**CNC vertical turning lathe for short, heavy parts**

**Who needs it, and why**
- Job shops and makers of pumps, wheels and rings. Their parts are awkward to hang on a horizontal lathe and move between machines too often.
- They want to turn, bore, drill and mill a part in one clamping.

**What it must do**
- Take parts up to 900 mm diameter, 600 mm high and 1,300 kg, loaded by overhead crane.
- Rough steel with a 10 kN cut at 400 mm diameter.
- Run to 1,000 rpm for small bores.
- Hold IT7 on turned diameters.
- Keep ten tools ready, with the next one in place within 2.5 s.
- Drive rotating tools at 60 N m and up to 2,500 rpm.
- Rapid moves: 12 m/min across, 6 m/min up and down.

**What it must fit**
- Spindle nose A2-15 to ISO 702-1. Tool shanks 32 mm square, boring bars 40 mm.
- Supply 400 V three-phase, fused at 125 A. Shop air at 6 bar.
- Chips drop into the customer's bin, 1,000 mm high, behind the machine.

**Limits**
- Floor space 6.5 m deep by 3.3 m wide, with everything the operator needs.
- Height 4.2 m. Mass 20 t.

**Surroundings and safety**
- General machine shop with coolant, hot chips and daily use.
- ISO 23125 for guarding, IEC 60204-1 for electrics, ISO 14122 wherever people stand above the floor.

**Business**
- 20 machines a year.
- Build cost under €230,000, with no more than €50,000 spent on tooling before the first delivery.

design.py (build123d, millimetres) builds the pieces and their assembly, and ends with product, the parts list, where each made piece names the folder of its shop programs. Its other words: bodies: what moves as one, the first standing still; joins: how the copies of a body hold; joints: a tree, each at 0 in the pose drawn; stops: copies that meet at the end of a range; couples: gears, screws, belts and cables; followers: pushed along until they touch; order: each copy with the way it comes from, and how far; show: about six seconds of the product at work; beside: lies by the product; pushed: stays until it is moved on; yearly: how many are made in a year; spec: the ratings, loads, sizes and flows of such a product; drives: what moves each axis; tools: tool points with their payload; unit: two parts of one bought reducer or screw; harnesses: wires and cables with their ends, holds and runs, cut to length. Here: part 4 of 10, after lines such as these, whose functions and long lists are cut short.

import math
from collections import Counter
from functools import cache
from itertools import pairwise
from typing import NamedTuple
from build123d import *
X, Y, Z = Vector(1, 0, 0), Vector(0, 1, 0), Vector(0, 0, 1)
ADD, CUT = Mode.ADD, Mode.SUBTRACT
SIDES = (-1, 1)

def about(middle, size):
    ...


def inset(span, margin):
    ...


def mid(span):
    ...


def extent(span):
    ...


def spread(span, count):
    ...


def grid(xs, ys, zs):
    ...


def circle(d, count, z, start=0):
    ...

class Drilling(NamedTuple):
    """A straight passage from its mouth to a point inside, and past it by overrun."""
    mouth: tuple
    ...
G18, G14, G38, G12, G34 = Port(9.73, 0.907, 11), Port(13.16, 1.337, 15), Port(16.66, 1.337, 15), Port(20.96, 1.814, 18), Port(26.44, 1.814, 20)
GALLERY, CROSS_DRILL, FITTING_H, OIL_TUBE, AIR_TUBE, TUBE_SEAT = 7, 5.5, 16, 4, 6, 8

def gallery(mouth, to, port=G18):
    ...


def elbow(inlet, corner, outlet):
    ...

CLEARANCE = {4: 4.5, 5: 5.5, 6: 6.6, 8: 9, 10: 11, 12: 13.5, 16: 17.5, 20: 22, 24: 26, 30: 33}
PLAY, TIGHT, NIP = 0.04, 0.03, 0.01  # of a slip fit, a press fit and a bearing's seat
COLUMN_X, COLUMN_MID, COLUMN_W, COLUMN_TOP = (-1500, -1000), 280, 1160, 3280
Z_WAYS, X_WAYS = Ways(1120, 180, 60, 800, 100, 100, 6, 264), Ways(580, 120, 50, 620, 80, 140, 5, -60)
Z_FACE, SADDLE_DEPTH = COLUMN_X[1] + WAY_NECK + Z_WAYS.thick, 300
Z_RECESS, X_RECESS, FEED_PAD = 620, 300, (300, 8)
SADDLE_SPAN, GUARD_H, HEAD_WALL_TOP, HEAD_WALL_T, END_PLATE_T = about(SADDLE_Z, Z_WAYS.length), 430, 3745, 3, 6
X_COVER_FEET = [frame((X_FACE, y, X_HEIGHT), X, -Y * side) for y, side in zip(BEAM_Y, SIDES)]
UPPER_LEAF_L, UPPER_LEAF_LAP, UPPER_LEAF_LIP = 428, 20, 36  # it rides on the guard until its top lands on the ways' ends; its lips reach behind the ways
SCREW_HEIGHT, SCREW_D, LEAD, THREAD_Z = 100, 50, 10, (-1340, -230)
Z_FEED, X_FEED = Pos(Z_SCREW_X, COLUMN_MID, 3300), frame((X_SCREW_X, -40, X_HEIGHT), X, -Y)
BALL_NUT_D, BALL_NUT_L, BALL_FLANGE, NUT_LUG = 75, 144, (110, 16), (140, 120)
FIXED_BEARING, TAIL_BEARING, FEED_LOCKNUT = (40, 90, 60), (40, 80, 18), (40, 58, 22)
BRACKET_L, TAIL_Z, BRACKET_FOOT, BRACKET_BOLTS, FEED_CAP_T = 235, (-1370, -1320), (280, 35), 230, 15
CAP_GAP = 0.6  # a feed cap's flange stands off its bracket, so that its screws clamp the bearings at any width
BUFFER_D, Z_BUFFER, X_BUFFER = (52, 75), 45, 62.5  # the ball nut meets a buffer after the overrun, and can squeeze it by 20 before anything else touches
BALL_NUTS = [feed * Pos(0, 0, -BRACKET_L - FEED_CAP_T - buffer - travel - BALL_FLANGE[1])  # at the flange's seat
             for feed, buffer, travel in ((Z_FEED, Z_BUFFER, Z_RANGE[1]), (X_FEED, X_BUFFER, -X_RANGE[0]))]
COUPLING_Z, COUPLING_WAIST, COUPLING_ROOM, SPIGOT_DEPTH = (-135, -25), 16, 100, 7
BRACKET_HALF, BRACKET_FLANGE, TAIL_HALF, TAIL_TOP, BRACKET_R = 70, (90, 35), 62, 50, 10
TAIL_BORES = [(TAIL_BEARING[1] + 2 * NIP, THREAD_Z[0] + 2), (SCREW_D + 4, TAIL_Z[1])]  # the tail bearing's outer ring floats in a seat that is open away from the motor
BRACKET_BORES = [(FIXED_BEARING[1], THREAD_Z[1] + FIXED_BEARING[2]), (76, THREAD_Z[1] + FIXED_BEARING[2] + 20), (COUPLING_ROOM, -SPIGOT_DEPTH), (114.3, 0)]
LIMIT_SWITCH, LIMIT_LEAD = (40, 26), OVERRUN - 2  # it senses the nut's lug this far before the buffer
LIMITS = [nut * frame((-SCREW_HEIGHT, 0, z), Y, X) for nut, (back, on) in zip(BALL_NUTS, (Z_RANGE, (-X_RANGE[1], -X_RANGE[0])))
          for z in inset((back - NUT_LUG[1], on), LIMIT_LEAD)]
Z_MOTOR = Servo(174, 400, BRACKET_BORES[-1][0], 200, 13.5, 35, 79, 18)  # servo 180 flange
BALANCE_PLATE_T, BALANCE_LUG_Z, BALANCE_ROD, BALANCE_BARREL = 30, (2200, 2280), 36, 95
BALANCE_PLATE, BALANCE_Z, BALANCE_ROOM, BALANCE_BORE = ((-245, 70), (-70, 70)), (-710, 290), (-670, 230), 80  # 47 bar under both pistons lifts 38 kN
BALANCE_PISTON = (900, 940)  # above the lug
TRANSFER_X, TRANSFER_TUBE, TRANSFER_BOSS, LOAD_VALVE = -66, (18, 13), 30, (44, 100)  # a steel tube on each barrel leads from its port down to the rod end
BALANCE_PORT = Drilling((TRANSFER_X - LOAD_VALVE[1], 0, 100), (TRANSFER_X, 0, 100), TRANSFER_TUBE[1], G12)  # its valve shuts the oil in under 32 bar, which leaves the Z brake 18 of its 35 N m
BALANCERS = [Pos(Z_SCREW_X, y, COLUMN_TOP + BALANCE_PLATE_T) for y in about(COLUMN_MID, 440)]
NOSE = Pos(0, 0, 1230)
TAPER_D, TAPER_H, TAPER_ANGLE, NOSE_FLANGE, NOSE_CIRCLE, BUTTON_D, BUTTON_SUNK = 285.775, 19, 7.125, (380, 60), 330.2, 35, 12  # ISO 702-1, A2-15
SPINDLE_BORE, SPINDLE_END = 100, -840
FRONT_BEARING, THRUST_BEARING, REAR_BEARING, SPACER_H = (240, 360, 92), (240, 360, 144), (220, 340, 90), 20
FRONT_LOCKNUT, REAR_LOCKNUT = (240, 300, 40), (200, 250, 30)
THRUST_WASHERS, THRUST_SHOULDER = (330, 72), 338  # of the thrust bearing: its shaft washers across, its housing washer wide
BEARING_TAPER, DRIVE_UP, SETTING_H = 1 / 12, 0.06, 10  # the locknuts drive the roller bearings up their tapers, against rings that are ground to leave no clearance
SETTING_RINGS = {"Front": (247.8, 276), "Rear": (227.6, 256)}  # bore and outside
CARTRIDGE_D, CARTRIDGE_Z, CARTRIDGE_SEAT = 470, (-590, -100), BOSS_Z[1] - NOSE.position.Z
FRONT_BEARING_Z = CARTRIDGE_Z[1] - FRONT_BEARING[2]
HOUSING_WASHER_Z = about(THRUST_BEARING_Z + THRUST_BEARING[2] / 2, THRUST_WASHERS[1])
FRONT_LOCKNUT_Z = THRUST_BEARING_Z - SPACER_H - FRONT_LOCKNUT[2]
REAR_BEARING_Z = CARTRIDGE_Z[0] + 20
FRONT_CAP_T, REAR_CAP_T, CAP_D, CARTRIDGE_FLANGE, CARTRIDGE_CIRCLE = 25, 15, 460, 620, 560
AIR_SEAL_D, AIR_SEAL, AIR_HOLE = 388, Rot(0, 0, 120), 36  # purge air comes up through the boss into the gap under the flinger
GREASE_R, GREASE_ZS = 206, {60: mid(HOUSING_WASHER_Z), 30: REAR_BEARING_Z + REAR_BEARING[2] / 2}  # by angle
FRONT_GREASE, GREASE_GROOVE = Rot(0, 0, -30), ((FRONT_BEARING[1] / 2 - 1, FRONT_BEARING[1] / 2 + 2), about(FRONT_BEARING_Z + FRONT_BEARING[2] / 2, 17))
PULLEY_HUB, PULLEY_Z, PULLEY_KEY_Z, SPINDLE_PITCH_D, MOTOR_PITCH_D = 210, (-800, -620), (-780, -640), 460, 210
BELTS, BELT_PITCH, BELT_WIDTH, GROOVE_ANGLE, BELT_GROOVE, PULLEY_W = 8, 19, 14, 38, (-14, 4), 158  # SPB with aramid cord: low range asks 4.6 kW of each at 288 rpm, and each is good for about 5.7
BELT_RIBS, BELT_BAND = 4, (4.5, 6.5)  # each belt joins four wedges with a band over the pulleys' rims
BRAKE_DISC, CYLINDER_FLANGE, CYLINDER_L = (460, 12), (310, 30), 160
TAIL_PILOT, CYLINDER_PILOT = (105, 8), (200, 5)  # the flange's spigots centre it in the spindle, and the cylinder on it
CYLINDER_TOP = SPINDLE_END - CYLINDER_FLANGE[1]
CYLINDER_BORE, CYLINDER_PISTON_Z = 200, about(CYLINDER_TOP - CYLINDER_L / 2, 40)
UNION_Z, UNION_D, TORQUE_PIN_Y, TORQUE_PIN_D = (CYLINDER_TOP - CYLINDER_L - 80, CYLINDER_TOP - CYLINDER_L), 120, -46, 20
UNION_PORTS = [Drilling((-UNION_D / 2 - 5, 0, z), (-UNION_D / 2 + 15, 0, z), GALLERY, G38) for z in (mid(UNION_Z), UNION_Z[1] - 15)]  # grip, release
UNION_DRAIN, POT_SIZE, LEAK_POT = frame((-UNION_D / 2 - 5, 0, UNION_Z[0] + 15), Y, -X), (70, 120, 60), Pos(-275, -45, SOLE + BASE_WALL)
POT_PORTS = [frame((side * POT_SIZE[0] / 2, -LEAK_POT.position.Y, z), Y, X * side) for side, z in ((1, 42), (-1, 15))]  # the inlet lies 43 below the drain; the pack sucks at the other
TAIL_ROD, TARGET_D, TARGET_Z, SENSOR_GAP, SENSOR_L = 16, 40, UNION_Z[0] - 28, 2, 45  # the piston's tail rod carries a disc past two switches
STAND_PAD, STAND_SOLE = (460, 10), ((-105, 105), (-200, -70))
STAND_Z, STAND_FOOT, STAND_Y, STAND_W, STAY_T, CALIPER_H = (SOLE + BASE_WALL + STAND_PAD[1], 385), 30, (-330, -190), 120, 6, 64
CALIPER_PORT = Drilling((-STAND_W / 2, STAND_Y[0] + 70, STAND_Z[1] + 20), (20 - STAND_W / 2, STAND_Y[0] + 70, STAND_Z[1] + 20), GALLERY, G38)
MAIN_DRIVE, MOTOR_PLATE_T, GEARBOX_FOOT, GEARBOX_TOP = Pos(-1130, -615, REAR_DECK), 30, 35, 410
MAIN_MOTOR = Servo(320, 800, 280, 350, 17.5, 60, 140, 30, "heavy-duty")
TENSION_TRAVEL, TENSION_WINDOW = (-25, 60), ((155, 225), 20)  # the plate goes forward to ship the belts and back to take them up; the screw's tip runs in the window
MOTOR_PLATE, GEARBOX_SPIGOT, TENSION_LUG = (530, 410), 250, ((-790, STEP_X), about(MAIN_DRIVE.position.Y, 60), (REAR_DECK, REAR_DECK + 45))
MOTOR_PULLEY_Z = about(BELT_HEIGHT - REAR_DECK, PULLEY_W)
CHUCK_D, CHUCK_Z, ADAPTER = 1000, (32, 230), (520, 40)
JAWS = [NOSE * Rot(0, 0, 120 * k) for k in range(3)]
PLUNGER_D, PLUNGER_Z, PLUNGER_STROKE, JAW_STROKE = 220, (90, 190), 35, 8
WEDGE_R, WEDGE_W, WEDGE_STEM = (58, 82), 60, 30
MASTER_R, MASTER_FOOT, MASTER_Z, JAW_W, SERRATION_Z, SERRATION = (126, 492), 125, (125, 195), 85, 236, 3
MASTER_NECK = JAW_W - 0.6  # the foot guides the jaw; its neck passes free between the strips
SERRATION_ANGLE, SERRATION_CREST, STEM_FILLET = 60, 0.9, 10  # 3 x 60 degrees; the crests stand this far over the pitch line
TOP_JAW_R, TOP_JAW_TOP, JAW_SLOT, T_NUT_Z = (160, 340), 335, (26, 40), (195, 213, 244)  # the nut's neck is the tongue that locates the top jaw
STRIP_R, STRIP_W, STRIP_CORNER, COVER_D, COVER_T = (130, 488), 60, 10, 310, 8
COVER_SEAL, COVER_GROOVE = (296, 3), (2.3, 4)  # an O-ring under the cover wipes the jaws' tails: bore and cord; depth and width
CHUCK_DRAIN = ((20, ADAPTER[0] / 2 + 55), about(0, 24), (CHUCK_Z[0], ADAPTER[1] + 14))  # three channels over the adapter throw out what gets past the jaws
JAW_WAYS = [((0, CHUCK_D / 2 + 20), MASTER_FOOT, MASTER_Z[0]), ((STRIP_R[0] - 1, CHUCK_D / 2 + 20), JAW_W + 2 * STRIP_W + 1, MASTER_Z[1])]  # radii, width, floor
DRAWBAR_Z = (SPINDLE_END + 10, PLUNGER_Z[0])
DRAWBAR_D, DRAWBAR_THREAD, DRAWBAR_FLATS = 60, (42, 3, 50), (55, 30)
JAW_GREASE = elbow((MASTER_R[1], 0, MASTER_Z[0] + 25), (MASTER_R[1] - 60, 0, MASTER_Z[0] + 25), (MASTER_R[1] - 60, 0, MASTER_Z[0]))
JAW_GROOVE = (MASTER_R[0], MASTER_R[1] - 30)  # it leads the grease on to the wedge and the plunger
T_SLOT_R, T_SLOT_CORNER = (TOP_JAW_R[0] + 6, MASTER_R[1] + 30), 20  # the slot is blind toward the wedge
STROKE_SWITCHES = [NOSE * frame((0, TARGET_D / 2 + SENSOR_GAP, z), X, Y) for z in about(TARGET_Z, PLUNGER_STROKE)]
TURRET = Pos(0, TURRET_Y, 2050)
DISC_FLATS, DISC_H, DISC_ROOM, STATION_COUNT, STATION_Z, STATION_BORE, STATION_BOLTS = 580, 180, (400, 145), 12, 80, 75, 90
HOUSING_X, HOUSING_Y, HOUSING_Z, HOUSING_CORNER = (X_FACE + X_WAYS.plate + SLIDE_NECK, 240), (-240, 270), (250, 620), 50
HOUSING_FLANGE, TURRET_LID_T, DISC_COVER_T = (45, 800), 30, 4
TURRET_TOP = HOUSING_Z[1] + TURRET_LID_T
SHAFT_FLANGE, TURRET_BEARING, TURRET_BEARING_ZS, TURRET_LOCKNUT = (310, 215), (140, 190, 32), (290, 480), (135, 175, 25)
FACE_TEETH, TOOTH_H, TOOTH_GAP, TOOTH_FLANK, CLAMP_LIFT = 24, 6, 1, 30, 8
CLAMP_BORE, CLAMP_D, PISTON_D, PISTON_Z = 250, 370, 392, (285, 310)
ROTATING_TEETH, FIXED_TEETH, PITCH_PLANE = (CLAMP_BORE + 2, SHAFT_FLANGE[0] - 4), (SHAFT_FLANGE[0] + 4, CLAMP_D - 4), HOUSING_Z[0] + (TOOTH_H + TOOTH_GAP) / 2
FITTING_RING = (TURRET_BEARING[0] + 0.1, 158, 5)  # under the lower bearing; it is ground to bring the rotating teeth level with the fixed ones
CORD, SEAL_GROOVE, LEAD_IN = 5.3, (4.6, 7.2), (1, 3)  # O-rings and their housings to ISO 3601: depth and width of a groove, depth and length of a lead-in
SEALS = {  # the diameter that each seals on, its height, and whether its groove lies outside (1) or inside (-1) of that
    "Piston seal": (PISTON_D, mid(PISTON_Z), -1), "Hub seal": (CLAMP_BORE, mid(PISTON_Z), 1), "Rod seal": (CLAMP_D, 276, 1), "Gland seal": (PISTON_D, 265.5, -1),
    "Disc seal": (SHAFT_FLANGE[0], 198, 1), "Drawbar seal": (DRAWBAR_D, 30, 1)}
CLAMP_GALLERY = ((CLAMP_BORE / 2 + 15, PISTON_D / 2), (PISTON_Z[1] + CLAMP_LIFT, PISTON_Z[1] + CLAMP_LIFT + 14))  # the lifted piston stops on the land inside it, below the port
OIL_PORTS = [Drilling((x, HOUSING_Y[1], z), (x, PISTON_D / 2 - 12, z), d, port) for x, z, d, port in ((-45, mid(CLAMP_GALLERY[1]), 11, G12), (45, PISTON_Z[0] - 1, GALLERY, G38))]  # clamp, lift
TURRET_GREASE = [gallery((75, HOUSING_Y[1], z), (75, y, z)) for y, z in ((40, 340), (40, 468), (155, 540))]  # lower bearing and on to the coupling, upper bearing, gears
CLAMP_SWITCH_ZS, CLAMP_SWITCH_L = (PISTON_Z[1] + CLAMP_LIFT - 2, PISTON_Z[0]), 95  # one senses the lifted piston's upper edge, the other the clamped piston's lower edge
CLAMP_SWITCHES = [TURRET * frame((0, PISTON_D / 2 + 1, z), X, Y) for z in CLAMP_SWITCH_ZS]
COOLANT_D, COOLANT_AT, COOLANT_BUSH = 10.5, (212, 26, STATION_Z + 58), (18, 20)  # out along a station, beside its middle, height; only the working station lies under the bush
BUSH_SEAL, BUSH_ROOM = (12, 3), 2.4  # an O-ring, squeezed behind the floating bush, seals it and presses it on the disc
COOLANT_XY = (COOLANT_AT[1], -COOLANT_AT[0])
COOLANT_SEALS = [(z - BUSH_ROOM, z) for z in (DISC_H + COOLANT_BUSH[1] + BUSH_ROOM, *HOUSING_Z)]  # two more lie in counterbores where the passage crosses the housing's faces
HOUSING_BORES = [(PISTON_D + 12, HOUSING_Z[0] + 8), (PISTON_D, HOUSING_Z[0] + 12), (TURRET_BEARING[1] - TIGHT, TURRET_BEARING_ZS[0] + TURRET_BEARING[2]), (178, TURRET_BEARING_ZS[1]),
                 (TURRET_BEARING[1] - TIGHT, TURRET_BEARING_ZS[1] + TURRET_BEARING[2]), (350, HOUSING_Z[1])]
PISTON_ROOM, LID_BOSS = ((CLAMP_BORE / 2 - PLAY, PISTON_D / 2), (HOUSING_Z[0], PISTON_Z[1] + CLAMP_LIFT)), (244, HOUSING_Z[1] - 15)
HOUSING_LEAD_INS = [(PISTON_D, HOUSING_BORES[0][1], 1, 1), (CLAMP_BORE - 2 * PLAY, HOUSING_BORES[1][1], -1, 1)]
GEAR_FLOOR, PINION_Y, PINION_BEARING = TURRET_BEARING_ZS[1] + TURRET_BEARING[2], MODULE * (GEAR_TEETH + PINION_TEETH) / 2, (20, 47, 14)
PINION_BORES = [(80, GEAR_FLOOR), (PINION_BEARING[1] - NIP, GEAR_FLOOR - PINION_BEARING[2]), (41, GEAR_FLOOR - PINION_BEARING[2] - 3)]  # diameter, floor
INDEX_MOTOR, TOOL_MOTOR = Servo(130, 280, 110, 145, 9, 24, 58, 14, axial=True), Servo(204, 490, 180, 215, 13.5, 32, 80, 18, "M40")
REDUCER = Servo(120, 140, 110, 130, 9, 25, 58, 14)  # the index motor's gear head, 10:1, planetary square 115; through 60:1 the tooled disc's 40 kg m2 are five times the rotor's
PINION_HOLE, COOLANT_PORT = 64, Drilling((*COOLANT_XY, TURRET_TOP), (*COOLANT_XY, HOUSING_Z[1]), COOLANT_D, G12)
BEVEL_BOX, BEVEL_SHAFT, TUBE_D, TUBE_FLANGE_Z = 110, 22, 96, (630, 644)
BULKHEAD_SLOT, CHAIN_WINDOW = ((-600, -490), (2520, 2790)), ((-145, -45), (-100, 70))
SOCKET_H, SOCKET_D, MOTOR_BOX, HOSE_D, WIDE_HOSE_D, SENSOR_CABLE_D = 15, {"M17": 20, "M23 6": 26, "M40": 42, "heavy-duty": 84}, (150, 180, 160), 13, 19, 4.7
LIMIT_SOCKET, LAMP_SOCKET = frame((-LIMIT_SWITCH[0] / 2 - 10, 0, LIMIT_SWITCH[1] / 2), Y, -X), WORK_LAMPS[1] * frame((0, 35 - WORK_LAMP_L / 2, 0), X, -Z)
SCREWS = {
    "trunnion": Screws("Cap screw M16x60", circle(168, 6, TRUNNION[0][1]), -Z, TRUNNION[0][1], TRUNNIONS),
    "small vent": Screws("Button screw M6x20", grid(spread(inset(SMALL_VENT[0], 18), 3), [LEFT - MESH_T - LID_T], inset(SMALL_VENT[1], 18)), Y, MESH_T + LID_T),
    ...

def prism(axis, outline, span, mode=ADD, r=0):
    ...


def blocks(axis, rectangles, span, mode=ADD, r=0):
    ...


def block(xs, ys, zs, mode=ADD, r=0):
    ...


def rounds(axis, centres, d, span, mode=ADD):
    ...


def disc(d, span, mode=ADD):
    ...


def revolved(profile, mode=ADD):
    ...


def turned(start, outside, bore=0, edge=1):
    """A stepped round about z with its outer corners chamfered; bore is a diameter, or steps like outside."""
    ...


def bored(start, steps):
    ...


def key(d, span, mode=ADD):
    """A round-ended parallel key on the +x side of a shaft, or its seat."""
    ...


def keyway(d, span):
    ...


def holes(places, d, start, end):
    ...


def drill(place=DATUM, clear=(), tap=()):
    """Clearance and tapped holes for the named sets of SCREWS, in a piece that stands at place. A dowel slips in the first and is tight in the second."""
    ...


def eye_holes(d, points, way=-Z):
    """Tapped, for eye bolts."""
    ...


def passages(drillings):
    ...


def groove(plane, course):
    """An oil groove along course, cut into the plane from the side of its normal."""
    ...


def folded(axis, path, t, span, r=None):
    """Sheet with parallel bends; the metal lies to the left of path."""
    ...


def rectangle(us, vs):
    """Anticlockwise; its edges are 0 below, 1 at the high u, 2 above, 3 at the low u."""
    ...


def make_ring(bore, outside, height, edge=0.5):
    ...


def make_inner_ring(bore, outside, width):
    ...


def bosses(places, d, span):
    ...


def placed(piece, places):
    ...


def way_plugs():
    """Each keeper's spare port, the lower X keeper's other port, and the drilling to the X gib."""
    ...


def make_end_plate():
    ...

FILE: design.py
def make_chain_plate():
    with BuildPart() as plate:
        add(make_end_plate())
        block(*CHAIN_WINDOW, (-END_PLATE_T, 0), CUT, 20)
        drill(X_COVER_FEET[0], tap=["chain clamp"])
    return plate.part


def make_head_wall():
    web, foot = Z_FACE - UPPER_LEAF_LAP - 2, Z_FACE - Z_WAYS.thick
    with BuildPart() as wall:
        folded("y", [(foot, COLUMN_TOP), (web, COLUMN_TOP), (web, HEAD_WALL_TOP), (web - 25, HEAD_WALL_TOP)], HEAD_WALL_T, about(COLUMN_MID, Z_WAYS.span))
        block((foot, web - 16), about(COLUMN_MID, Z_RECESS), (COLUMN_TOP, COLUMN_TOP + HEAD_WALL_T), CUT)
        drill(clear=["head wall"])
    return wall.part


# ---- Feed drives

def bracket_outline(half, top):
    sole, (width, thick) = -SCREW_HEIGHT, BRACKET_FOOT
    side = [(sole, width / 2), (sole + thick, width / 2), (sole + thick, half), (top, half)]
    return [*side, *((x, -y) for x, y in side[::-1])]


def make_drive_bracket():
    flange = about(0, 2 * BRACKET_FLANGE[0])
    with BuildPart() as bracket:
        prism("z", bracket_outline(BRACKET_HALF, BRACKET_HALF), (-BRACKET_L, 0))
        fillet(bracket.edges().filter_by(Axis.Z).filter_by(lambda e: abs(e.center().Y) < BRACKET_HALF + 1), BRACKET_R)
        block(flange, flange, (-BRACKET_FLANGE[1], 0), r=BRACKET_R)
        bored(-BRACKET_L, BRACKET_BORES)  # servo 180 input
        blocks("x", [(about(0, 76), COUPLING_Z)], (0, BRACKET_FLANGE[0]), CUT, 15)
        eye_holes(12, [(BRACKET_HALF, 0, BRACKET_BORES[0][1] + 10)], -X)
        drill(Z_FEED, clear=["drive bracket", "drive dowel"], tap=["feed cap", "feed motor"])
    return bracket.part


def make_tail_bracket():
    with BuildPart() as bracket:
        prism("z", bracket_outline(TAIL_HALF, TAIL_TOP), TAIL_Z, r=BRACKET_R)
        bored(TAIL_Z[0], TAIL_BORES)
        drill(Z_FEED, clear=["tail bracket", "tail dowel"])
    return bracket.part


def make_feed_cap():
    with BuildPart() as cap:
        turned(-BRACKET_L - FEED_CAP_T, [(138, -BRACKET_L - CAP_GAP), (FIXED_BEARING[1] - PLAY, THREAD_Z[1])], [(SCREW_D + 2, -BRACKET_L), (76, THREAD_Z[1])])
        drill(Z_FEED, clear=["feed cap"])
    return cap.part


def make_ball_screw():
    with BuildPart() as screw:
        turned(THREAD_Z[0] - 25, [(TAIL_BEARING[0] + NIP, THREAD_Z[0]), (SCREW_D, THREAD_Z[1]), (FIXED_BEARING[0], COUPLING_Z[0] - 5), (Z_MOTOR.shaft, -Z_MOTOR.reach - 6)])
    return screw.part


def make_ball_nut():
    with BuildPart() as nut:
        turned(-BALL_NUT_L, [(BALL_NUT_D - PLAY, 0), BALL_FLANGE], SCREW_D + 0.1)
        drill(BALL_NUTS[0], clear=["ball nut"])
    return nut.part


def make_buffer(length):
    with BuildPart() as buffer:
        turned(0, [(96, 10), (BUFFER_D[1], length)], BUFFER_D[0])
    return buffer.part


def buffers(feed, length):
    return placed(make_buffer(length), [feed * Pos(0, 0, TAIL_Z[1]), feed * Pos(0, 0, -BRACKET_L - FEED_CAP_T) * Rot(180, 0, 0)])


def make_coupling():
    waist = about(mid(COUPLING_Z), COUPLING_WAIST)
    with BuildPart() as coupling:
        turned(COUPLING_Z[0], [(82, waist[0]), (70, waist[1]), (82, COUPLING_Z[1])], Z_MOTOR.shaft)
        blocks("x", [((0, 41), hub) for hub in zip(COUPLING_Z, waist)], about(0, 2), CUT)
        drill(Z_FEED, clear=["coupling"])
        drill(Z_FEED, tap=["coupling"])
    return coupling.part


def make_limit_switch():
    side, height = LIMIT_SWITCH
    with BuildPart() as switch:
        block(about(0, side), about(0, side), (0, height), r=3)
        block((0, side / 2 + 12), about(0, side), (0, 10), r=3)
        bosses([LIMIT_SOCKET], 12, (-10, 0))
        drill(LIMITS[0], clear=["limit switch"])
    return switch.part


def make_balance_plate():
    with BuildPart() as plate:
        block(*BALANCE_PLATE, (-BALANCE_PLATE_T, 0), r=10)
        disc(BALANCE_BARREL + 2, (-BALANCE_PLATE_T, 0), CUT)
        with BuildSketch():  # for the transfer tube
            SlotCenterPoint((TRANSFER_X / 2, 0), (TRANSFER_X, 0), TRANSFER_BOSS + 2)
        extrude(amount=-BALANCE_PLATE_T, mode=CUT)
        drill(BALANCERS[0], clear=["balance plate"], tap=["balance cylinder"])
    return plate.part


def make_balance_cylinder():
    """Single-acting and pulling: the oil enters under the piston, and the room above it breathes through the cap."""
    (tube, bore), boss = TRANSFER_TUBE, about(0, TRANSFER_BOSS)
    inlet, port = BALANCE_ROOM[0] + bore / 2 + 1, BALANCE_PORT.mouth[2]
    with BuildPart() as barrel:
        turned(BALANCE_Z[0], [(BALANCE_BARREL, BALANCE_Z[1]), (20, BALANCE_Z[1] + 14)], edge=3)
        block(about(0, 110), about(0, 110), (0, 25), r=8)
        rounds("z", [(TRANSFER_X, 0)], tube, (inlet, port))
        block((TRANSFER_X + boss[0], 0), boss, about(inlet, TRANSFER_BOSS), r=TRANSFER_BOSS / 2 - 1)
        block((BALANCE_PORT.mouth[0], 0), about(0, LOAD_VALVE[0]), about(port, LOAD_VALVE[0]))
        rounds("z", [(TRANSFER_X - LOAD_VALVE[1] / 2, 0)], 27, (port, port + LOAD_VALVE[0]))  # the valve's cartridge
        bored(BALANCE_Z[0], [(BALANCE_ROD + 0.1, BALANCE_ROOM[0]), (BALANCE_BORE, BALANCE_ROOM[1]), (8, BALANCE_Z[1] + 10)])
        rounds("x", [(0, BALANCE_Z[1] + 6)], 5, about(0, 20), CUT)
        rounds("z", [(TRANSFER_X, 0)], bore, inset((inlet, port), -tube / 2), CUT)
        rounds("x", [(0, inlet)], bore - 1, (TRANSFER_X, 0), CUT)
        passages([BALANCE_PORT._replace(d=bore - 1)])
        drill(BALANCERS[0], clear=["balance cylinder"])
    return barrel.part


def make_balance_rod():
    with BuildPart() as rod:
        turned(-extent(BALANCE_LUG_Z) - 35, [(30, 0), *zip((BALANCE_ROD, BALANCE_BORE - 0.1), BALANCE_PISTON)])
    return rod.part


# ---- Spindle

def nose_taper(height, mode):
    revolved([(0, 0), (TAPER_D / 2, 0), (TAPER_D / 2 - height * math.tan(math.radians(TAPER_ANGLE)), height), (0, height)], mode)


def button_place():
    return circle(NOSE_CIRCLE, 1, 0, 15)[0]


def bearing_taper(bearing, z=0, over=0):
    """The (r, z) ends of a 1:12 seat."""
    bore, _, width = bearing
    return [((bore + over + rise * BEARING_TAPER) / 2, z + rise) for rise in (0, width)]


def spindle_tapers():
    return [bearing_taper(FRONT_BEARING, FRONT_BEARING_Z, DRIVE_UP), bearing_taper(REAR_BEARING, REAR_BEARING_Z, DRIVE_UP)]


def cone(ends, mode=ADD):
    revolved([*ends, *((0, z) for _, z in ends[::-1])], mode)


def make_spindle():
    rear, front = REAR_BEARING_Z + REAR_BEARING[2], CARTRIDGE_Z[1]
    with BuildPart() as spindle:
        turned(SPINDLE_END, [(REAR_LOCKNUT[0], PULLEY_Z[0] + 6), (PULLEY_HUB - PLAY, PULLEY_Z[1] + 2), (REAR_BEARING[0], rear + SETTING_H),
                             (236, FRONT_LOCKNUT_Z - 4), (FRONT_BEARING[0], front + SETTING_H), (SETTING_RINGS["Front"][1], -NOSE_FLANGE[1]), (NOSE_FLANGE[0], 0)])
        for small, (r, z) in spindle_tapers():
            cone([small, (r, z), (r, z + SETTING_H)])
        nose_taper(TAPER_H, ADD)
        bored(SPINDLE_END, [(TAIL_PILOT[0], SPINDLE_END + TAIL_PILOT[1] + 1), (SPINDLE_BORE, TAPER_H)])
        key(PULLEY_HUB, PULLEY_KEY_Z, CUT)
        rounds("z", [button_place()[:2]], BUTTON_D, (-BUTTON_SUNK, 0), CUT)
        holes([Pos(p) for p in circle(NOSE_CIRCLE, 12, 0, 15)[1:]], SCREWS["chuck"].d, 0, 48)
        drill(NOSE, tap=["cylinder flange"])
    return spindle.part


def make_tapered_ring(bearing):
    with BuildPart() as ring:
        add(make_inner_ring(*bearing))
        cone(bearing_taper(bearing), CUT)
    return ring.part


def make_shaft_washers():
    """Both shaft washers of the thrust bearing, with their sleeve and the two rows of balls."""
    (bore, _, height), (across, middle) = THRUST_BEARING, THRUST_WASHERS
    low, high = about(height / 2, middle + PLAY)
    with BuildPart() as washers:
        turned(0, [(across, low - 8), (across - 20, low), (bore + 26, high), (across - 20, high + 8), (across, height)], bore, 0)
    return washers.part


def make_housing_washer():
    return make_ring(THRUST_BEARING[0] + 26 + PLAY, THRUST_BEARING[1], THRUST_WASHERS[1], 0)


def make_setting_ring(end):
    return make_ring(*SETTING_RINGS[end], SETTING_H)


def make_drive_button():
    return make_ring(0, BUTTON_D + TIGHT, BUTTON_SUNK + 8, 1)


def make_inner_spacer():
    return make_ring(FRONT_BEARING[0] + 0.1, 274, SPACER_H)


def make_outer_spacer():
    """Ground to length, so that the labyrinth ring clamps the thrust bearing's housing washer on its shoulder."""
    return make_ring(THRUST_SHOULDER, FRONT_BEARING[1] - 0.1, FRONT_BEARING_Z - HOUSING_WASHER_Z[1])


def make_pulley_spacer():
    return make_ring(REAR_BEARING[0] + 0.1, 250, REAR_BEARING_Z - PULLEY_Z[1])


def radial(turn, r, z):
    return tuple((turn * Pos(r, 0, z)).position)


def air_way():
    """Up into the cartridge's flange, inward from a plug in its rim, and up into the labyrinth ring."""
    level = mid((CARTRIDGE_SEAT, CARTRIDGE_Z[1]))
    inlet, rim, corner, outlet = (radial(AIR_SEAL, *at) for at in ((CARTRIDGE_CIRCLE / 2, CARTRIDGE_SEAT), (CARTRIDGE_FLANGE / 2, level), (AIR_SEAL_D / 2, level), (AIR_SEAL_D / 2, CARTRIDGE_Z[1])))
    return [Drilling(inlet, (*inlet[:2], level), CROSS_DRILL, G18), *elbow(rim, corner, outlet)]


def grease_ways():
    """From nipples in the flange's rim: straight in to the groove round the front bearing, and down the wall and in to the middle of the other two."""
    level, front = mid((CARTRIDGE_SEAT, CARTRIDGE_Z[1])) + 5, mid(GREASE_GROOVE[1]) + 5
    ways = [[Drilling(radial(FRONT_GREASE, CARTRIDGE_FLANGE / 2, front), radial(FRONT_GREASE, FRONT_BEARING[1] / 2, front), CROSS_DRILL, G18)]]
    for angle, z in GREASE_ZS.items():
        rim, corner, top, foot, wall, seat = (radial(Rot(0, 0, angle), *at) for at in (
            (CARTRIDGE_FLANGE / 2, level), (GREASE_R, level), (GREASE_R, CARTRIDGE_Z[1]), (GREASE_R, z), (CARTRIDGE_D / 2, z), (REAR_BEARING[1] / 2 - 2, z)))
        ways.append([Drilling(rim, corner, CROSS_DRILL, G18), gallery(top, foot), Drilling(wall, seat, CROSS_DRILL, G18)])
    return ways


def cartridge_plugs():
    return [NOSE * hole.place for hole in (air_way()[1], *(hole for way in grease_ways() for hole in way[1:]))]


def plug_places():
    return cartridge_plugs() + way_plugs()


def nipple_places():
    """Three each on the cartridge, the jaws and the turret."""
    return [*(NOSE * way[0].place for way in grease_ways()), *(jaw * JAW_GREASE[0].place for jaw in JAWS), *(TURRET * way.place for way in TURRET_GREASE)]


def make_cartridge():
    with BuildPart() as cartridge:
        turned(CARTRIDGE_Z[0], [(CARTRIDGE_D - PLAY, CARTRIDGE_SEAT), (CARTRIDGE_FLANGE, CARTRIDGE_Z[1])],
               [(REAR_BEARING[1], REAR_BEARING_Z + REAR_BEARING[2]), (322, FRONT_LOCKNUT_Z), (THRUST_SHOULDER, HOUSING_WASHER_Z[0]), (FRONT_BEARING[1], CARTRIDGE_Z[1])], 2)
        revolved(rectangle(*GREASE_GROOVE), CUT)
        for way in (air_way(), *grease_ways()):
            passages(way)
        eye_holes(16, circle(CARTRIDGE_CIRCLE, 2, CARTRIDGE_Z[1], 90))
        drill(NOSE, clear=["cartridge"], tap=["front cap", "rear cap"])
    return cartridge.part


def make_labyrinth_ring():
    seat, crest = CARTRIDGE_Z[1], -NOSE_FLANGE[1] - 1
    with BuildPart() as ring:
        turned(seat, [(CAP_D, seat + REAR_CAP_T), (AIR_SEAL_D + 12, crest)], [(326, seat + 3), (278, seat + FRONT_CAP_T), (AIR_SEAL_D - 12, crest)])
        revolved(rectangle(about(AIR_SEAL_D / 2, 5), (crest - 2, crest)), CUT)
        passages([Drilling(radial(AIR_SEAL, AIR_SEAL_D / 2, seat), radial(AIR_SEAL, AIR_SEAL_D / 2, crest), 4.2)])
        drill(NOSE, clear=["front cap"])
    return ring.part


def make_flinger():
    bore, lip, under = (NOSE_FLANGE[0] - 2 * TIGHT) / 2, CARTRIDGE_Z[1] + 5, -NOSE_FLANGE[1]
    with BuildPart() as flinger:
        revolved([(bore, under), (CAP_D / 2 + 2, under), (CAP_D / 2 + 2, lip), (CAP_D / 2 + 14, lip), (CAP_D / 2 + 14, under + 12), (bore, under + 35)])
    return flinger.part


def make_rear_cap():
    with BuildPart() as cap:
        turned(CARTRIDGE_Z[0] - REAR_CAP_T, [(CAP_D, CARTRIDGE_Z[0]), (REAR_BEARING[1] - 0.1, REAR_BEARING_Z)], [(252, CARTRIDGE_Z[0]), (312, REAR_BEARING_Z)])
        drill(NOSE, clear=["rear cap"])
    return cap.part


def vee(pitch_d, z, inner, outer):
    """The (r, z) corners of a belt or its groove, from inner to outer of the pitch line."""
    half = [(pitch_d / 2 + r, BELT_WIDTH / 2 + r * math.tan(math.radians(GROOVE_ANGLE / 2))) for r in (inner, outer)]
    return [*((r, z - h) for r, h in half), *((r, z + h) for r, h in half[::-1])]


def belt_levels(middle):
    return spread(about(middle, (BELTS - 1) * BELT_PITCH), BELTS)


def make_spindle_pulley():
    rim = (PULLEY_Z[1] - PULLEY_W, PULLEY_Z[1])
    with BuildPart() as pulley:
        turned(PULLEY_Z[0], [(320, rim[0]), (SPINDLE_PITCH_D + 7, rim[1])], PULLEY_HUB)
        for z in belt_levels(mid(rim)):
            revolved(vee(SPINDLE_PITCH_D, z, *BELT_GROOVE), CUT)
        keyway(PULLEY_HUB, PULLEY_Z)
        drill(NOSE, tap=["brake disc"])
    return pulley.part


def make_motor_pulley():
    with BuildPart() as pulley:
        turned(MOTOR_PULLEY_Z[0], [(MOTOR_PITCH_D + 7, MOTOR_PULLEY_Z[1])], MAIN_MOTOR.shaft)
        for z in belt_levels(mid(MOTOR_PULLEY_Z)):
            revolved(vee(MOTOR_PITCH_D, z, *BELT_GROOVE), CUT)
        keyway(MAIN_MOTOR.shaft, MOTOR_PULLEY_Z)
    return pulley.part


def make_pulley_washer():
    return make_ring(CLEARANCE[16], 90, SCREWS["motor pulley"].grip)


def make_belt():
    motor = Vector(MAIN_DRIVE.position.X, MAIN_DRIVE.position.Y)
    toward, large, small = motor.normalized(), SPINDLE_PITCH_D / 2, MOTOR_PITCH_D / 2
    left, right = (toward.rotate(Axis.Z, side * math.degrees(math.acos((large - small) / motor.length))) for side in SIDES)
    with BuildPart() as belt:
        with BuildLine():
            ThreePointArc(left * large, -toward * large, right * large)
            Line(right * large, motor + right * small)
            ThreePointArc(motor + right * small, motor + toward * small, motor + left * small)
            Line(motor + left * small, left * large)
        with BuildSketch(Plane((0, 0, 0), left, left.cross(Z))):
            ribs = [vee(SPINDLE_PITCH_D, z, -9.5, BELT_BAND[0]) for z in spread(about(0, (BELT_RIBS - 1) * BELT_PITCH), BELT_RIBS)]
            for outline in (*ribs, rectangle([large + r for r in BELT_BAND], (ribs[0][1][1], ribs[-1][2][1]))):
                Polygon(*outline, align=None)
        sweep()
    return belt.part


def make_brake_disc():
    with BuildPart() as brake:
        turned(PULLEY_Z[0] - BRAKE_DISC[1], [(BRAKE_DISC[0], PULLEY_Z[0])], 262)
        drill(NOSE, clear=["brake disc"])
    return brake.part


def make_cylinder_flange():
    with BuildPart() as flange:
        turned(CYLINDER_TOP - CYLINDER_PILOT[1], [(CYLINDER_PILOT[0] - NIP, CYLINDER_TOP), (CYLINDER_FLANGE[0], SPINDLE_END), (TAIL_PILOT[0] - NIP, SPINDLE_END + TAIL_PILOT[1])],
               [(174, SPINDLE_END - SCREWS["cylinder flange"].grip), (80, SPINDLE_END + TAIL_PILOT[1])])
        drill(NOSE, clear=["cylinder flange"], tap=["chuck cylinder"])
    return flange.part


def make_chuck_cylinder():
    room = inset(CYLINDER_PISTON_Z, -PLUNGER_STROKE / 2)
    with BuildPart() as case:
        turned(UNION_Z[0] + 10, [(70, UNION_Z[0] + 20), (60, UNION_Z[1]), (240, CYLINDER_TOP - 30), (305, CYLINDER_TOP)], edge=2)
        bored(UNION_Z[0], [(TAIL_ROD + 0.1, room[0]), (CYLINDER_BORE + 0.1, room[1]), (70.1, CYLINDER_TOP - CYLINDER_PILOT[1] - 1), (CYLINDER_PILOT[0], CYLINDER_TOP)])
        drill(NOSE, clear=["chuck cylinder"])
    return case.part


def make_chuck_piston():
    with BuildPart() as rod:
        turned(TARGET_Z - 3, [(TARGET_D, TARGET_Z + 3), (TAIL_ROD, CYLINDER_PISTON_Z[0]), (CYLINDER_BORE, CYLINDER_PISTON_Z[1]), (70, DRAWBAR_Z[0])])
        disc(DRAWBAR_THREAD[0], (DRAWBAR_Z[0] - 60, DRAWBAR_Z[0]), CUT)
    return rod.part


def make_rotary_union():
    bottom, top = UNION_Z[0], UNION_Z[1] - 0.1
    cage = TARGET_D / 2 + 2 * SENSOR_GAP
    with BuildPart() as union:
        turned(bottom, [(UNION_D, top)], edge=3)
        block((UNION_PORTS[0].mouth[0], 0), about(0, 32), inset(UNION_Z, 3))
        bored(bottom, [(TAIL_ROD + 0.1, bottom + 9.9), (70.1, bottom + 20.1), (60.1, top)])
        rounds("z", [(0, TORQUE_PIN_Y)], TORQUE_PIN_D, (bottom - 35, bottom))
        chamfer(union.edges().sort_by(Axis.Z)[0], 4)
        block(about(0, 24), (cage, cage + 10), (TARGET_Z - PLUNGER_STROKE / 2 - 10, bottom))
        holes([NOSE.inverse() * place for place in STROKE_SWITCHES], 12, -SENSOR_L, 0)
        bosses([UNION_DRAIN], WIDE_HOSE_D + 2, (0, FITTING_H))
        passages(UNION_PORTS)
    return union.part


def make_leak_oil_pot():
    width, length, height = POT_SIZE
    with BuildPart() as pot:
        block(about(0, width), about(0, length + 40), (0, 3), r=8)
        block(about(0, width), about(0, length), (3, height), r=3)
        rounds("z", [(0, -30)], 22, (height, height + 20))  # breather
        for port, d in zip(POT_PORTS, (WIDE_HOSE_D, HOSE_D)):
            bosses([port], d + 2, (0, FITTING_H))
        drill(LEAK_POT, clear=["leak-oil pot"])
    return pot.part


def make_union_stay():
    span = (STAND_Z[0] + STAND_FOOT, STAND_Z[0] + STAND_FOOT + STAY_T)
    with BuildPart() as stay:
        block(about(0, 64), (STAND_SOLE[1][1] - 30, TORQUE_PIN_Y + TORQUE_PIN_D), span, r=8)
        block(about(0, TORQUE_PIN_D + 0.4), (TORQUE_PIN_Y - TORQUE_PIN_D / 2 - 3, 0), span, CUT, 8)  # a fork: it stops the union turning and leaves it free to run out
        drill(clear=["union stay"])
    return stay.part


def make_drawbar():
    (thread_d, _, thread_l), (across, high) = DRAWBAR_THREAD, DRAWBAR_FLATS
    with BuildPart() as bar:
        turned(DRAWBAR_Z[0] - thread_l, [(thread_d, DRAWBAR_Z[0] - 6), (thread_d - 5, DRAWBAR_Z[0]), (DRAWBAR_D, DRAWBAR_Z[1])])
        blocks("z", [(about(x, 10), about(0, DRAWBAR_D)) for x in about(0, across + 10)], (DRAWBAR_Z[1] - high, DRAWBAR_Z[1]), CUT)
        drill(NOSE, tap=["draw bolt"])
    return bar.part


def make_brake_stand():
    (heel, _), (back, front), foot, top = STAND_SOLE[1], STAND_Y, STAND_Z[0] + STAND_FOOT, STAND_Z[1]
    with BuildPart() as stand:
        block(*STAND_SOLE, (STAND_Z[0], foot), r=12)
        prism("x", [(heel, foot), (heel + 85, foot), (front, top - 110), (front, top), (back, top), (back, top - 50)], about(0, STAND_W))
        rounds("x", [(front - 45, top - 115), (front, foot + 80)], 45, about(0, STAND_W), CUT)
        drill(clear=["brake stand"], tap=["caliper", "encoder head", "union stay"])
    return stand.part


def make_caliper():
    brake = NOSE.position.Z + PULLEY_Z[0] - BRAKE_DISC[1] / 2
    with BuildPart() as caliper:
        block(about(0, STAND_W), STAND_Y, (STAND_Z[1], STAND_Z[1] + CALIPER_H), r=15)
        block(about(0, STAND_W), (-BRAKE_DISC[0] / 2 - 5, 0), about(brake, BRAKE_DISC[1] + 1), CUT)
        passages([CALIPER_PORT])
        drill(clear=["caliper"])
    return caliper.part


def make_encoder_head():
    height = about(STAND_Z[1] - 14, 20)
    with BuildPart() as head:
        block(about(0, 58), (STAND_Y[1], STAND_Y[1] + 10), height)
        block(about(0, 28), (STAND_Y[1], -CYLINDER_FLANGE[0] / 2 - 10.5), height)
        drill(clear=["encoder head"])
    return head.part


def make_motor_plate():
    with BuildPart() as plate:
        block(*(about(0, size) for size in MOTOR_PLATE), (0, MOTOR_PLATE_T), r=15)
        disc(GEARBOX_SPIGOT, (0, MOTOR_PLATE_T), CUT)
        with BuildSketch():  # slots to tension the belts
            with Locations(*((x + mid(TENSION_TRAVEL), y) for x, y, _ in SCREWS["motor plate"].seats)):
                SlotCenterToCenter(extent(TENSION_TRAVEL), CLEARANCE[20])
            with Locations((mid(TENSION_WINDOW[0]), 0)):
                SlotCenterToCenter(extent(TENSION_WINDOW[0]), TENSION_WINDOW[1])
        extrude(amount=MOTOR_PLATE_T, mode=CUT)
        drill(MAIN_DRIVE, tap=["gearbox", "tension"])
    return plate.part


def make_gearbox_case():
    top = about(0, MAIN_MOTOR.square)
    with BuildPart() as case:
        turned(MOTOR_PULLEY_Z[1] + 10, [(170, 10), (GEARBOX_SPIGOT - PLAY, MOTOR_PLATE_T), (316, GEARBOX_TOP)], edge=0)
        block(about(0, 390), about(0, 290), (MOTOR_PLATE_T, MOTOR_PLATE_T + GEARBOX_FOOT), r=20)
        block(top, top, (GEARBOX_TOP - 40, GEARBOX_TOP), r=15)
        block((-230, -140), about(0, 110), (170, 300), r=10)  # shift unit
        bored(MOTOR_PULLEY_Z[1], [(75.1, 189.9), (201, 250), (100.1, GEARBOX_TOP - 5), (MAIN_MOTOR.spigot, GEARBOX_TOP)])
        drill(MAIN_DRIVE, clear=["gearbox"], tap=["main motor"])
    return case.part


def make_gearbox_output():
    with BuildPart() as shaft:
        turned(MOTOR_PULLEY_Z[0], [(MAIN_MOTOR.shaft, MOTOR_PULLEY_Z[1]), (75, 190), (200, 249.9)])
        key(MAIN_MOTOR.shaft, inset(MOTOR_PULLEY_Z, 8))
        drill(MAIN_DRIVE, tap=["motor pulley"])
    return shaft.part


def make_gearbox_input():
    socket = (GEARBOX_TOP - MAIN_MOTOR.reach, GEARBOX_TOP)
    with BuildPart() as hub:
        turned(250.1, [(100, GEARBOX_TOP - 8)])
        disc(MAIN_MOTOR.shaft, socket, CUT)
        keyway(MAIN_MOTOR.shaft, socket)
    return hub.part


# ---- Chuck

def make_chuck_adapter():
    with BuildPart() as adapter:
        turned(0, [(ADAPTER[0] - PLAY, ADAPTER[1])], DRAWBAR_D + 0.4, 2)
        seal_grooves("Drawbar seal")
        nose_taper(TAPER_H + 2, CUT)  # A2-15 recess
        rounds("z", [button_place()[:2]], BUTTON_D + 0.7, (0, 10), CUT)
        eye_holes(12, circle(ADAPTER[0] - 70, 2, ADAPTER[1]))
        drill(NOSE, clear=["chuck"])
    return adapter.part


def make_jaw_slot():
    with BuildPart() as slot:
        for radii, width, floor in JAW_WAYS:
            block(radii, about(0, width), (floor, CHUCK_Z[1]), r=STRIP_CORNER)
    return slot.part


def make_chuck_drain():
    with BuildPart() as channel:
        block(*CHUCK_DRAIN, r=STRIP_CORNER)
    return channel.part


def make_chuck_body():
    with BuildPart() as body:
        turned(CHUCK_Z[0], [(CHUCK_D, CHUCK_Z[1])], [ADAPTER, (80, PLUNGER_Z[0] - PLUNGER_STROKE / 2), (PLUNGER_D, CHUCK_Z[1])], 2)
        revolved(rectangle((ADAPTER[0] / 2 + 40, CHUCK_D / 2 - 45), (CHUCK_Z[0], CHUCK_Z[0] + 50)), CUT)
        with PolarLocations(0, len(JAWS)):
            add(make_jaw_slot(), mode=CUT)
        with PolarLocations(0, len(JAWS), 60):
            add(make_chuck_drain(), mode=CUT)
        eye_holes(24, circle(760, len(JAWS), CHUCK_Z[1], 60))
        drill(NOSE, clear=["chuck"], tap=["guide strip", "chuck cover"])
    return body.part


def make_wedge(zs, play):
    """The slanted T on a master jaw's nose or, with play, its slot in the plunger."""
    def slanted(radii):
        return [(r - (z - mid(MASTER_Z)) * JAW_STROKE / PLUNGER_STROKE, z) for r, z in rectangle(radii, zs)]
    with BuildPart() as wedge:
        prism("y", slanted(inset(WEDGE_R, -play)), about(0, WEDGE_W + 25 * play))
        prism("y", slanted((WEDGE_R[0], MASTER_R[0] + 15)), about(0, WEDGE_STEM + 25 * play))
    return wedge.part


def make_wedge_plunger():
    with BuildPart() as plunger:
        turned(PLUNGER_Z[0], [(PLUNGER_D - 2 * PLAY, PLUNGER_Z[1])])
        with PolarLocations(0, len(JAWS)):
            add(make_wedge(PLUNGER_Z, PLAY), mode=CUT)
        drill(NOSE, clear=["draw bolt"])
    return plunger.part


def serration_roots(span, way):
    """The (r, z) roots of the vees within span in a face that looks up (way 1) or down (-1); those of the one lie under the crests of the other."""
    depth, first = SERRATION / 4 / math.tan(math.radians(SERRATION_ANGLE / 2)), span[0] + (0 if way > 0 else SERRATION / 2)
    return [(first + k * SERRATION, SERRATION_Z - way * depth) for k in range(int((span[1] - first + SERRATION / 2) / SERRATION))]


def serrate(span, way):
    roots, crest = serration_roots(span, way), SERRATION_Z + way * SERRATION_CREST
    rise = crest - roots[0][1]
    half = abs(rise) * math.tan(math.radians(SERRATION_ANGLE / 2))
    with BuildSketch(Plane.XZ) as vees:
        with Locations(*roots):
            Polygon((0, 0), (way * half, rise), (-way * half, rise), align=None)
    extrude(vees.sketch, JAW_W, both=True, mode=CUT)

def make_master_jaw():
    with BuildPart() as jaw:
        block(MASTER_R, about(0, MASTER_FOOT - 2 * PLAY), inset(MASTER_Z, PLAY))
        block(MASTER_R, about(0, MASTER_NECK), (mid(MASTER_Z), SERRATION_Z + SERRATION_CREST))
        block((MASTER_R[0], TOP_JAW_R[0]), about(0, JAW_W), (CHUCK_Z[1] - 0.2, TOP_JAW_TOP), CUT)  # this end runs under the cover
        add(make_wedge(inset(MASTER_Z, 5), 0))
        fillet(jaw.edges().filter_by(Axis.Z).filter_by(lambda e: abs(e.center().Y) < WEDGE_STEM), STEM_FILLET)
        with BuildSketch(Plane((mid(T_SLOT_R), 0, T_NUT_Z[0] - 2))):
            SlotOverall(extent(T_SLOT_R), JAW_SLOT[0])
        extrude(amount=TOP_JAW_TOP - T_NUT_Z[0], mode=CUT)
        block(T_SLOT_R, about(0, JAW_SLOT[1] + 2), (T_NUT_Z[0] - 2, T_NUT_Z[1]), CUT, T_SLOT_CORNER)
        serrate((TOP_JAW_R[0], MASTER_R[1]), 1)
        groove(Plane((0, 0, MASTER_Z[0] + PLAY), X, -Z), [(r, 0) for r in JAW_GROOVE])
        passages(JAW_GREASE)
    return jaw.part


def make_top_jaw():
    with BuildPart() as jaw:
        block(TOP_JAW_R, about(0, JAW_W), (SERRATION_Z - SERRATION_CREST, TOP_JAW_TOP))
        serrate(TOP_JAW_R, -1)
        block(TOP_JAW_R, about(0, JAW_SLOT[0]), (CHUCK_Z[1], T_NUT_Z[2] + 2), CUT)
        drill(JAWS[0], clear=["top jaw"])
    return jaw.part


def make_jaw_nut():
    with BuildPart() as nut:
        blocks("x", [(about(0, JAW_SLOT[1]), T_NUT_Z[:2]), (about(0, JAW_SLOT[0] - PLAY), T_NUT_Z[1:])], inset(TOP_JAW_R, 28))
        drill(JAWS[0], tap=["top jaw"])
    return nut.part


def strip_places():
    return [jaw * Pos(mid(STRIP_R), 0, MASTER_Z[1]) * Rot(0, 0, turn) for jaw in JAWS for turn in (0, 180)]


def make_guide_strip():
    with BuildPart() as guide:
        block(about(0, extent(STRIP_R)), (JAW_W / 2, JAW_W / 2 + STRIP_W), (0, CHUCK_Z[1] - MASTER_Z[1]), r=STRIP_CORNER)
        drill(strip_places()[0], clear=["guide strip"])
    return guide.part


def make_chuck_cover():
    with BuildPart() as cover:
        turned(PLUNGER_Z[1] + PLUNGER_STROKE / 2, [(PLUNGER_D - 0.2, CHUCK_Z[1]), (COVER_D, CHUCK_Z[1] + COVER_T)])
        revolved(rectangle(about(sum(COVER_SEAL) / 2, COVER_GROOVE[1]), (CHUCK_Z[1], CHUCK_Z[1] + COVER_GROOVE[0])), CUT)
        drill(NOSE, clear=["chuck cover"])
    return cover.part


def on_spindle(z, piece):
    return NOSE * Pos(0, 0, z) * piece


# ---- Turret

def seal_grooves(*names):
    for d, z, side in (SEALS[name] for name in names):
        revolved(rectangle(sorted((d / 2 - side, d / 2 + side * SEAL_GROOVE[0])), about(z, SEAL_GROOVE[1])), CUT)


def lead_in(d, z, side, way):
    """The (r, z) corners of a seal's lead-in at the edge of a bore (side 1) or a land (-1) that runs on up (way 1) or down (-1) from z."""
    return [(d / 2, z), (d / 2 + side * LEAD_IN[0], z), (d / 2, z + way * LEAD_IN[1])][::side * way]


def seal_bore(name):
    d, _, side = SEALS[name]
    return round(d + side * SEAL_GROOVE[0] - CORD)


def make_o_ring(bore, cord=CORD):
    with BuildPart() as ring:
        Torus((bore + cord) / 2, cord / 2)
    return ring.part


def seal(name, place=TURRET):
    return place * Pos(0, 0, SEALS[name][1]) * make_o_ring(seal_bore(name))


def make_turret_housing():
    back = HOUSING_X[0] + HOUSING_FLANGE[0]
    lower, upper = TURRET_BEARING_ZS
    with BuildPart() as housing:
        block(HOUSING_X, HOUSING_Y, HOUSING_Z)
        chamfer(housing.edges().filter_by(Axis.Z).group_by(Axis.X)[-1], HOUSING_CORNER)
        blocks("x", [(about(0, X_WAYS.length), (HOUSING_Z[0], HOUSING_FLANGE[1]))], (HOUSING_X[0], back), r=15)
        bored(HOUSING_Z[0], HOUSING_BORES)
        revolved(rectangle(*PISTON_ROOM), CUT)
        revolved(rectangle(*CLAMP_GALLERY), CUT)
        for edge in HOUSING_LEAD_INS:
            revolved(lead_in(*edge), CUT)
        disc(400, (lower + 65, upper - 25), CUT)  # cored
        for d, floor in PINION_BORES:
            rounds("z", [(0, PINION_Y)], d, (floor, HOUSING_Z[1]), CUT)
        eye_holes(12, grid([0], HOUSING_Y[:1], spread((370, 530), 3)), Y)
        passages([*OIL_PORTS, *TURRET_GREASE, Drilling((*COOLANT_XY, HOUSING_Z[1]), (*COOLANT_XY, HOUSING_Z[0]), COOLANT_D)])
        rounds("z", [COOLANT_XY], COOLANT_BUSH[0], COOLANT_SEALS[2], CUT)
        holes([TURRET.inverse() * place for place in CLAMP_SWITCHES], 12, -CLAMP_SWITCH_L, 4)
        drill(TURRET, clear=["turret", "turret dowel"], tap=["fixed ring", "turret lid", "lid dowel", "flange guard", "tie bridge"])
    return housing.part


def make_turret_lid():
    with BuildPart() as lid:
        block((HOUSING_X[0] + HOUSING_FLANGE[0] + 3, HOUSING_X[1]), HOUSING_Y, (HOUSING_Z[1], TURRET_TOP))
        chamfer(lid.edges().filter_by(Axis.Z).group_by(Axis.X)[-1], HOUSING_CORNER)
        disc(LID_BOSS[0], (LID_BOSS[1], HOUSING_Z[1]))
        bored(LID_BOSS[1], [(TUBE_D, TUBE_FLANGE_Z[0]), (TOOL_MOTOR.spigot, TURRET_TOP)])
        rounds("z", [(0, PINION_Y)], REDUCER.spigot, (TURRET_TOP - SPIGOT_DEPTH, TURRET_TOP), CUT)
        rounds("z", [(0, PINION_Y)], PINION_HOLE, (HOUSING_Z[1], TURRET_TOP), CUT)
        rounds("z", [seat[:2] for seat in SCREWS["tool motor"].seats], SCREWS["tool motor"].d, (LID_BOSS[1], TURRET_TOP), CUT)
        passages([COOLANT_PORT])
        drill(TURRET, clear=["turret lid", "lid dowel"], tap=["centre tube", "reducer", "hood", "turret box"])
    return lid.part


def make_face_teeth(inner, outer, way):
    """Coupling teeth between two diameters, pointing up (way 1) or down (-1); their flanks meet on the pitch plane."""
    heights = (-(TOOTH_H + TOOTH_GAP) / 2, (TOOTH_H - TOOTH_GAP) / 2)
    with BuildPart() as tooth:
        for r in (inner / 2 - 5, outer / 2 + 5):
            half = [(r * math.tan(math.pi / 2 / FACE_TEETH) - h * math.tan(math.radians(TOOTH_FLANK)), PITCH_PLANE + way * h) for h in heights]
            with BuildSketch(Plane.YZ.offset(r)):
                Polygon(*half, *((-y, z) for y, z in half[::-1]), align=None)
        loft(ruled=True)
        revolved(rectangle((inner / 2, outer / 2), about(PITCH_PLANE, 4 * TOOTH_H)), Mode.INTERSECT)
    with BuildPart() as teeth:
        with PolarLocations(0, FACE_TEETH, way * 90 / FACE_TEETH):
            add(tooth.part)
    return teeth.part


def make_fixed_ring():
    with BuildPart() as ring:
        turned(DISC_H + 1, [(456, HOUSING_Z[0])], SHAFT_FLANGE[0] + 0.5, 0.5)
        seal_grooves("Disc seal")
        add(make_face_teeth(*FIXED_TEETH, 1))
        rounds("z", [COOLANT_XY], COOLANT_D, (DISC_H, HOUSING_Z[0]), CUT)
        rounds("z", [COOLANT_XY], COOLANT_BUSH[0], (DISC_H, DISC_H + COOLANT_BUSH[1] + BUSH_ROOM), CUT)
        rounds("z", [COOLANT_XY], COOLANT_BUSH[0], COOLANT_SEALS[1], CUT)
        drill(TURRET, clear=["fixed ring"])
    return ring.part


def make_coolant_bush():
    """It floats in the fixed ring and bears on the tool disc."""
    return make_ring(COOLANT_D, COOLANT_BUSH[0] - 2 * PLAY, COOLANT_BUSH[1])


def make_fitting_ring():
    return make_ring(*FITTING_RING)


def make_rotating_ring():
    with BuildPart() as ring:
        turned(SHAFT_FLANGE[1], [(SHAFT_FLANGE[0], HOUSING_Z[0])], 156, 0.5)
        revolved(lead_in(SHAFT_FLANGE[0], HOUSING_Z[0], -1, -1), CUT)
        add(make_face_teeth(*ROTATING_TEETH, 1))
        drill(TURRET, tap=["tool disc"])
    return ring.part


def make_sliding_ring():
    with BuildPart() as ring:
        turned(HOUSING_Z[0] + TOOTH_H + TOOTH_GAP, [(CLAMP_D - 2 * PLAY, PISTON_Z[0]), (PISTON_D - 2 * PLAY, PISTON_Z[1])], CLAMP_BORE, 0.5)
        revolved(lead_in(CLAMP_D - 2 * PLAY, HOUSING_Z[0] + TOOTH_H + TOOTH_GAP, -1, 1), CUT)
        add(make_face_teeth(ROTATING_TEETH[0], FIXED_TEETH[1], -1))
        seal_grooves("Piston seal", "Hub seal")
    return ring.part
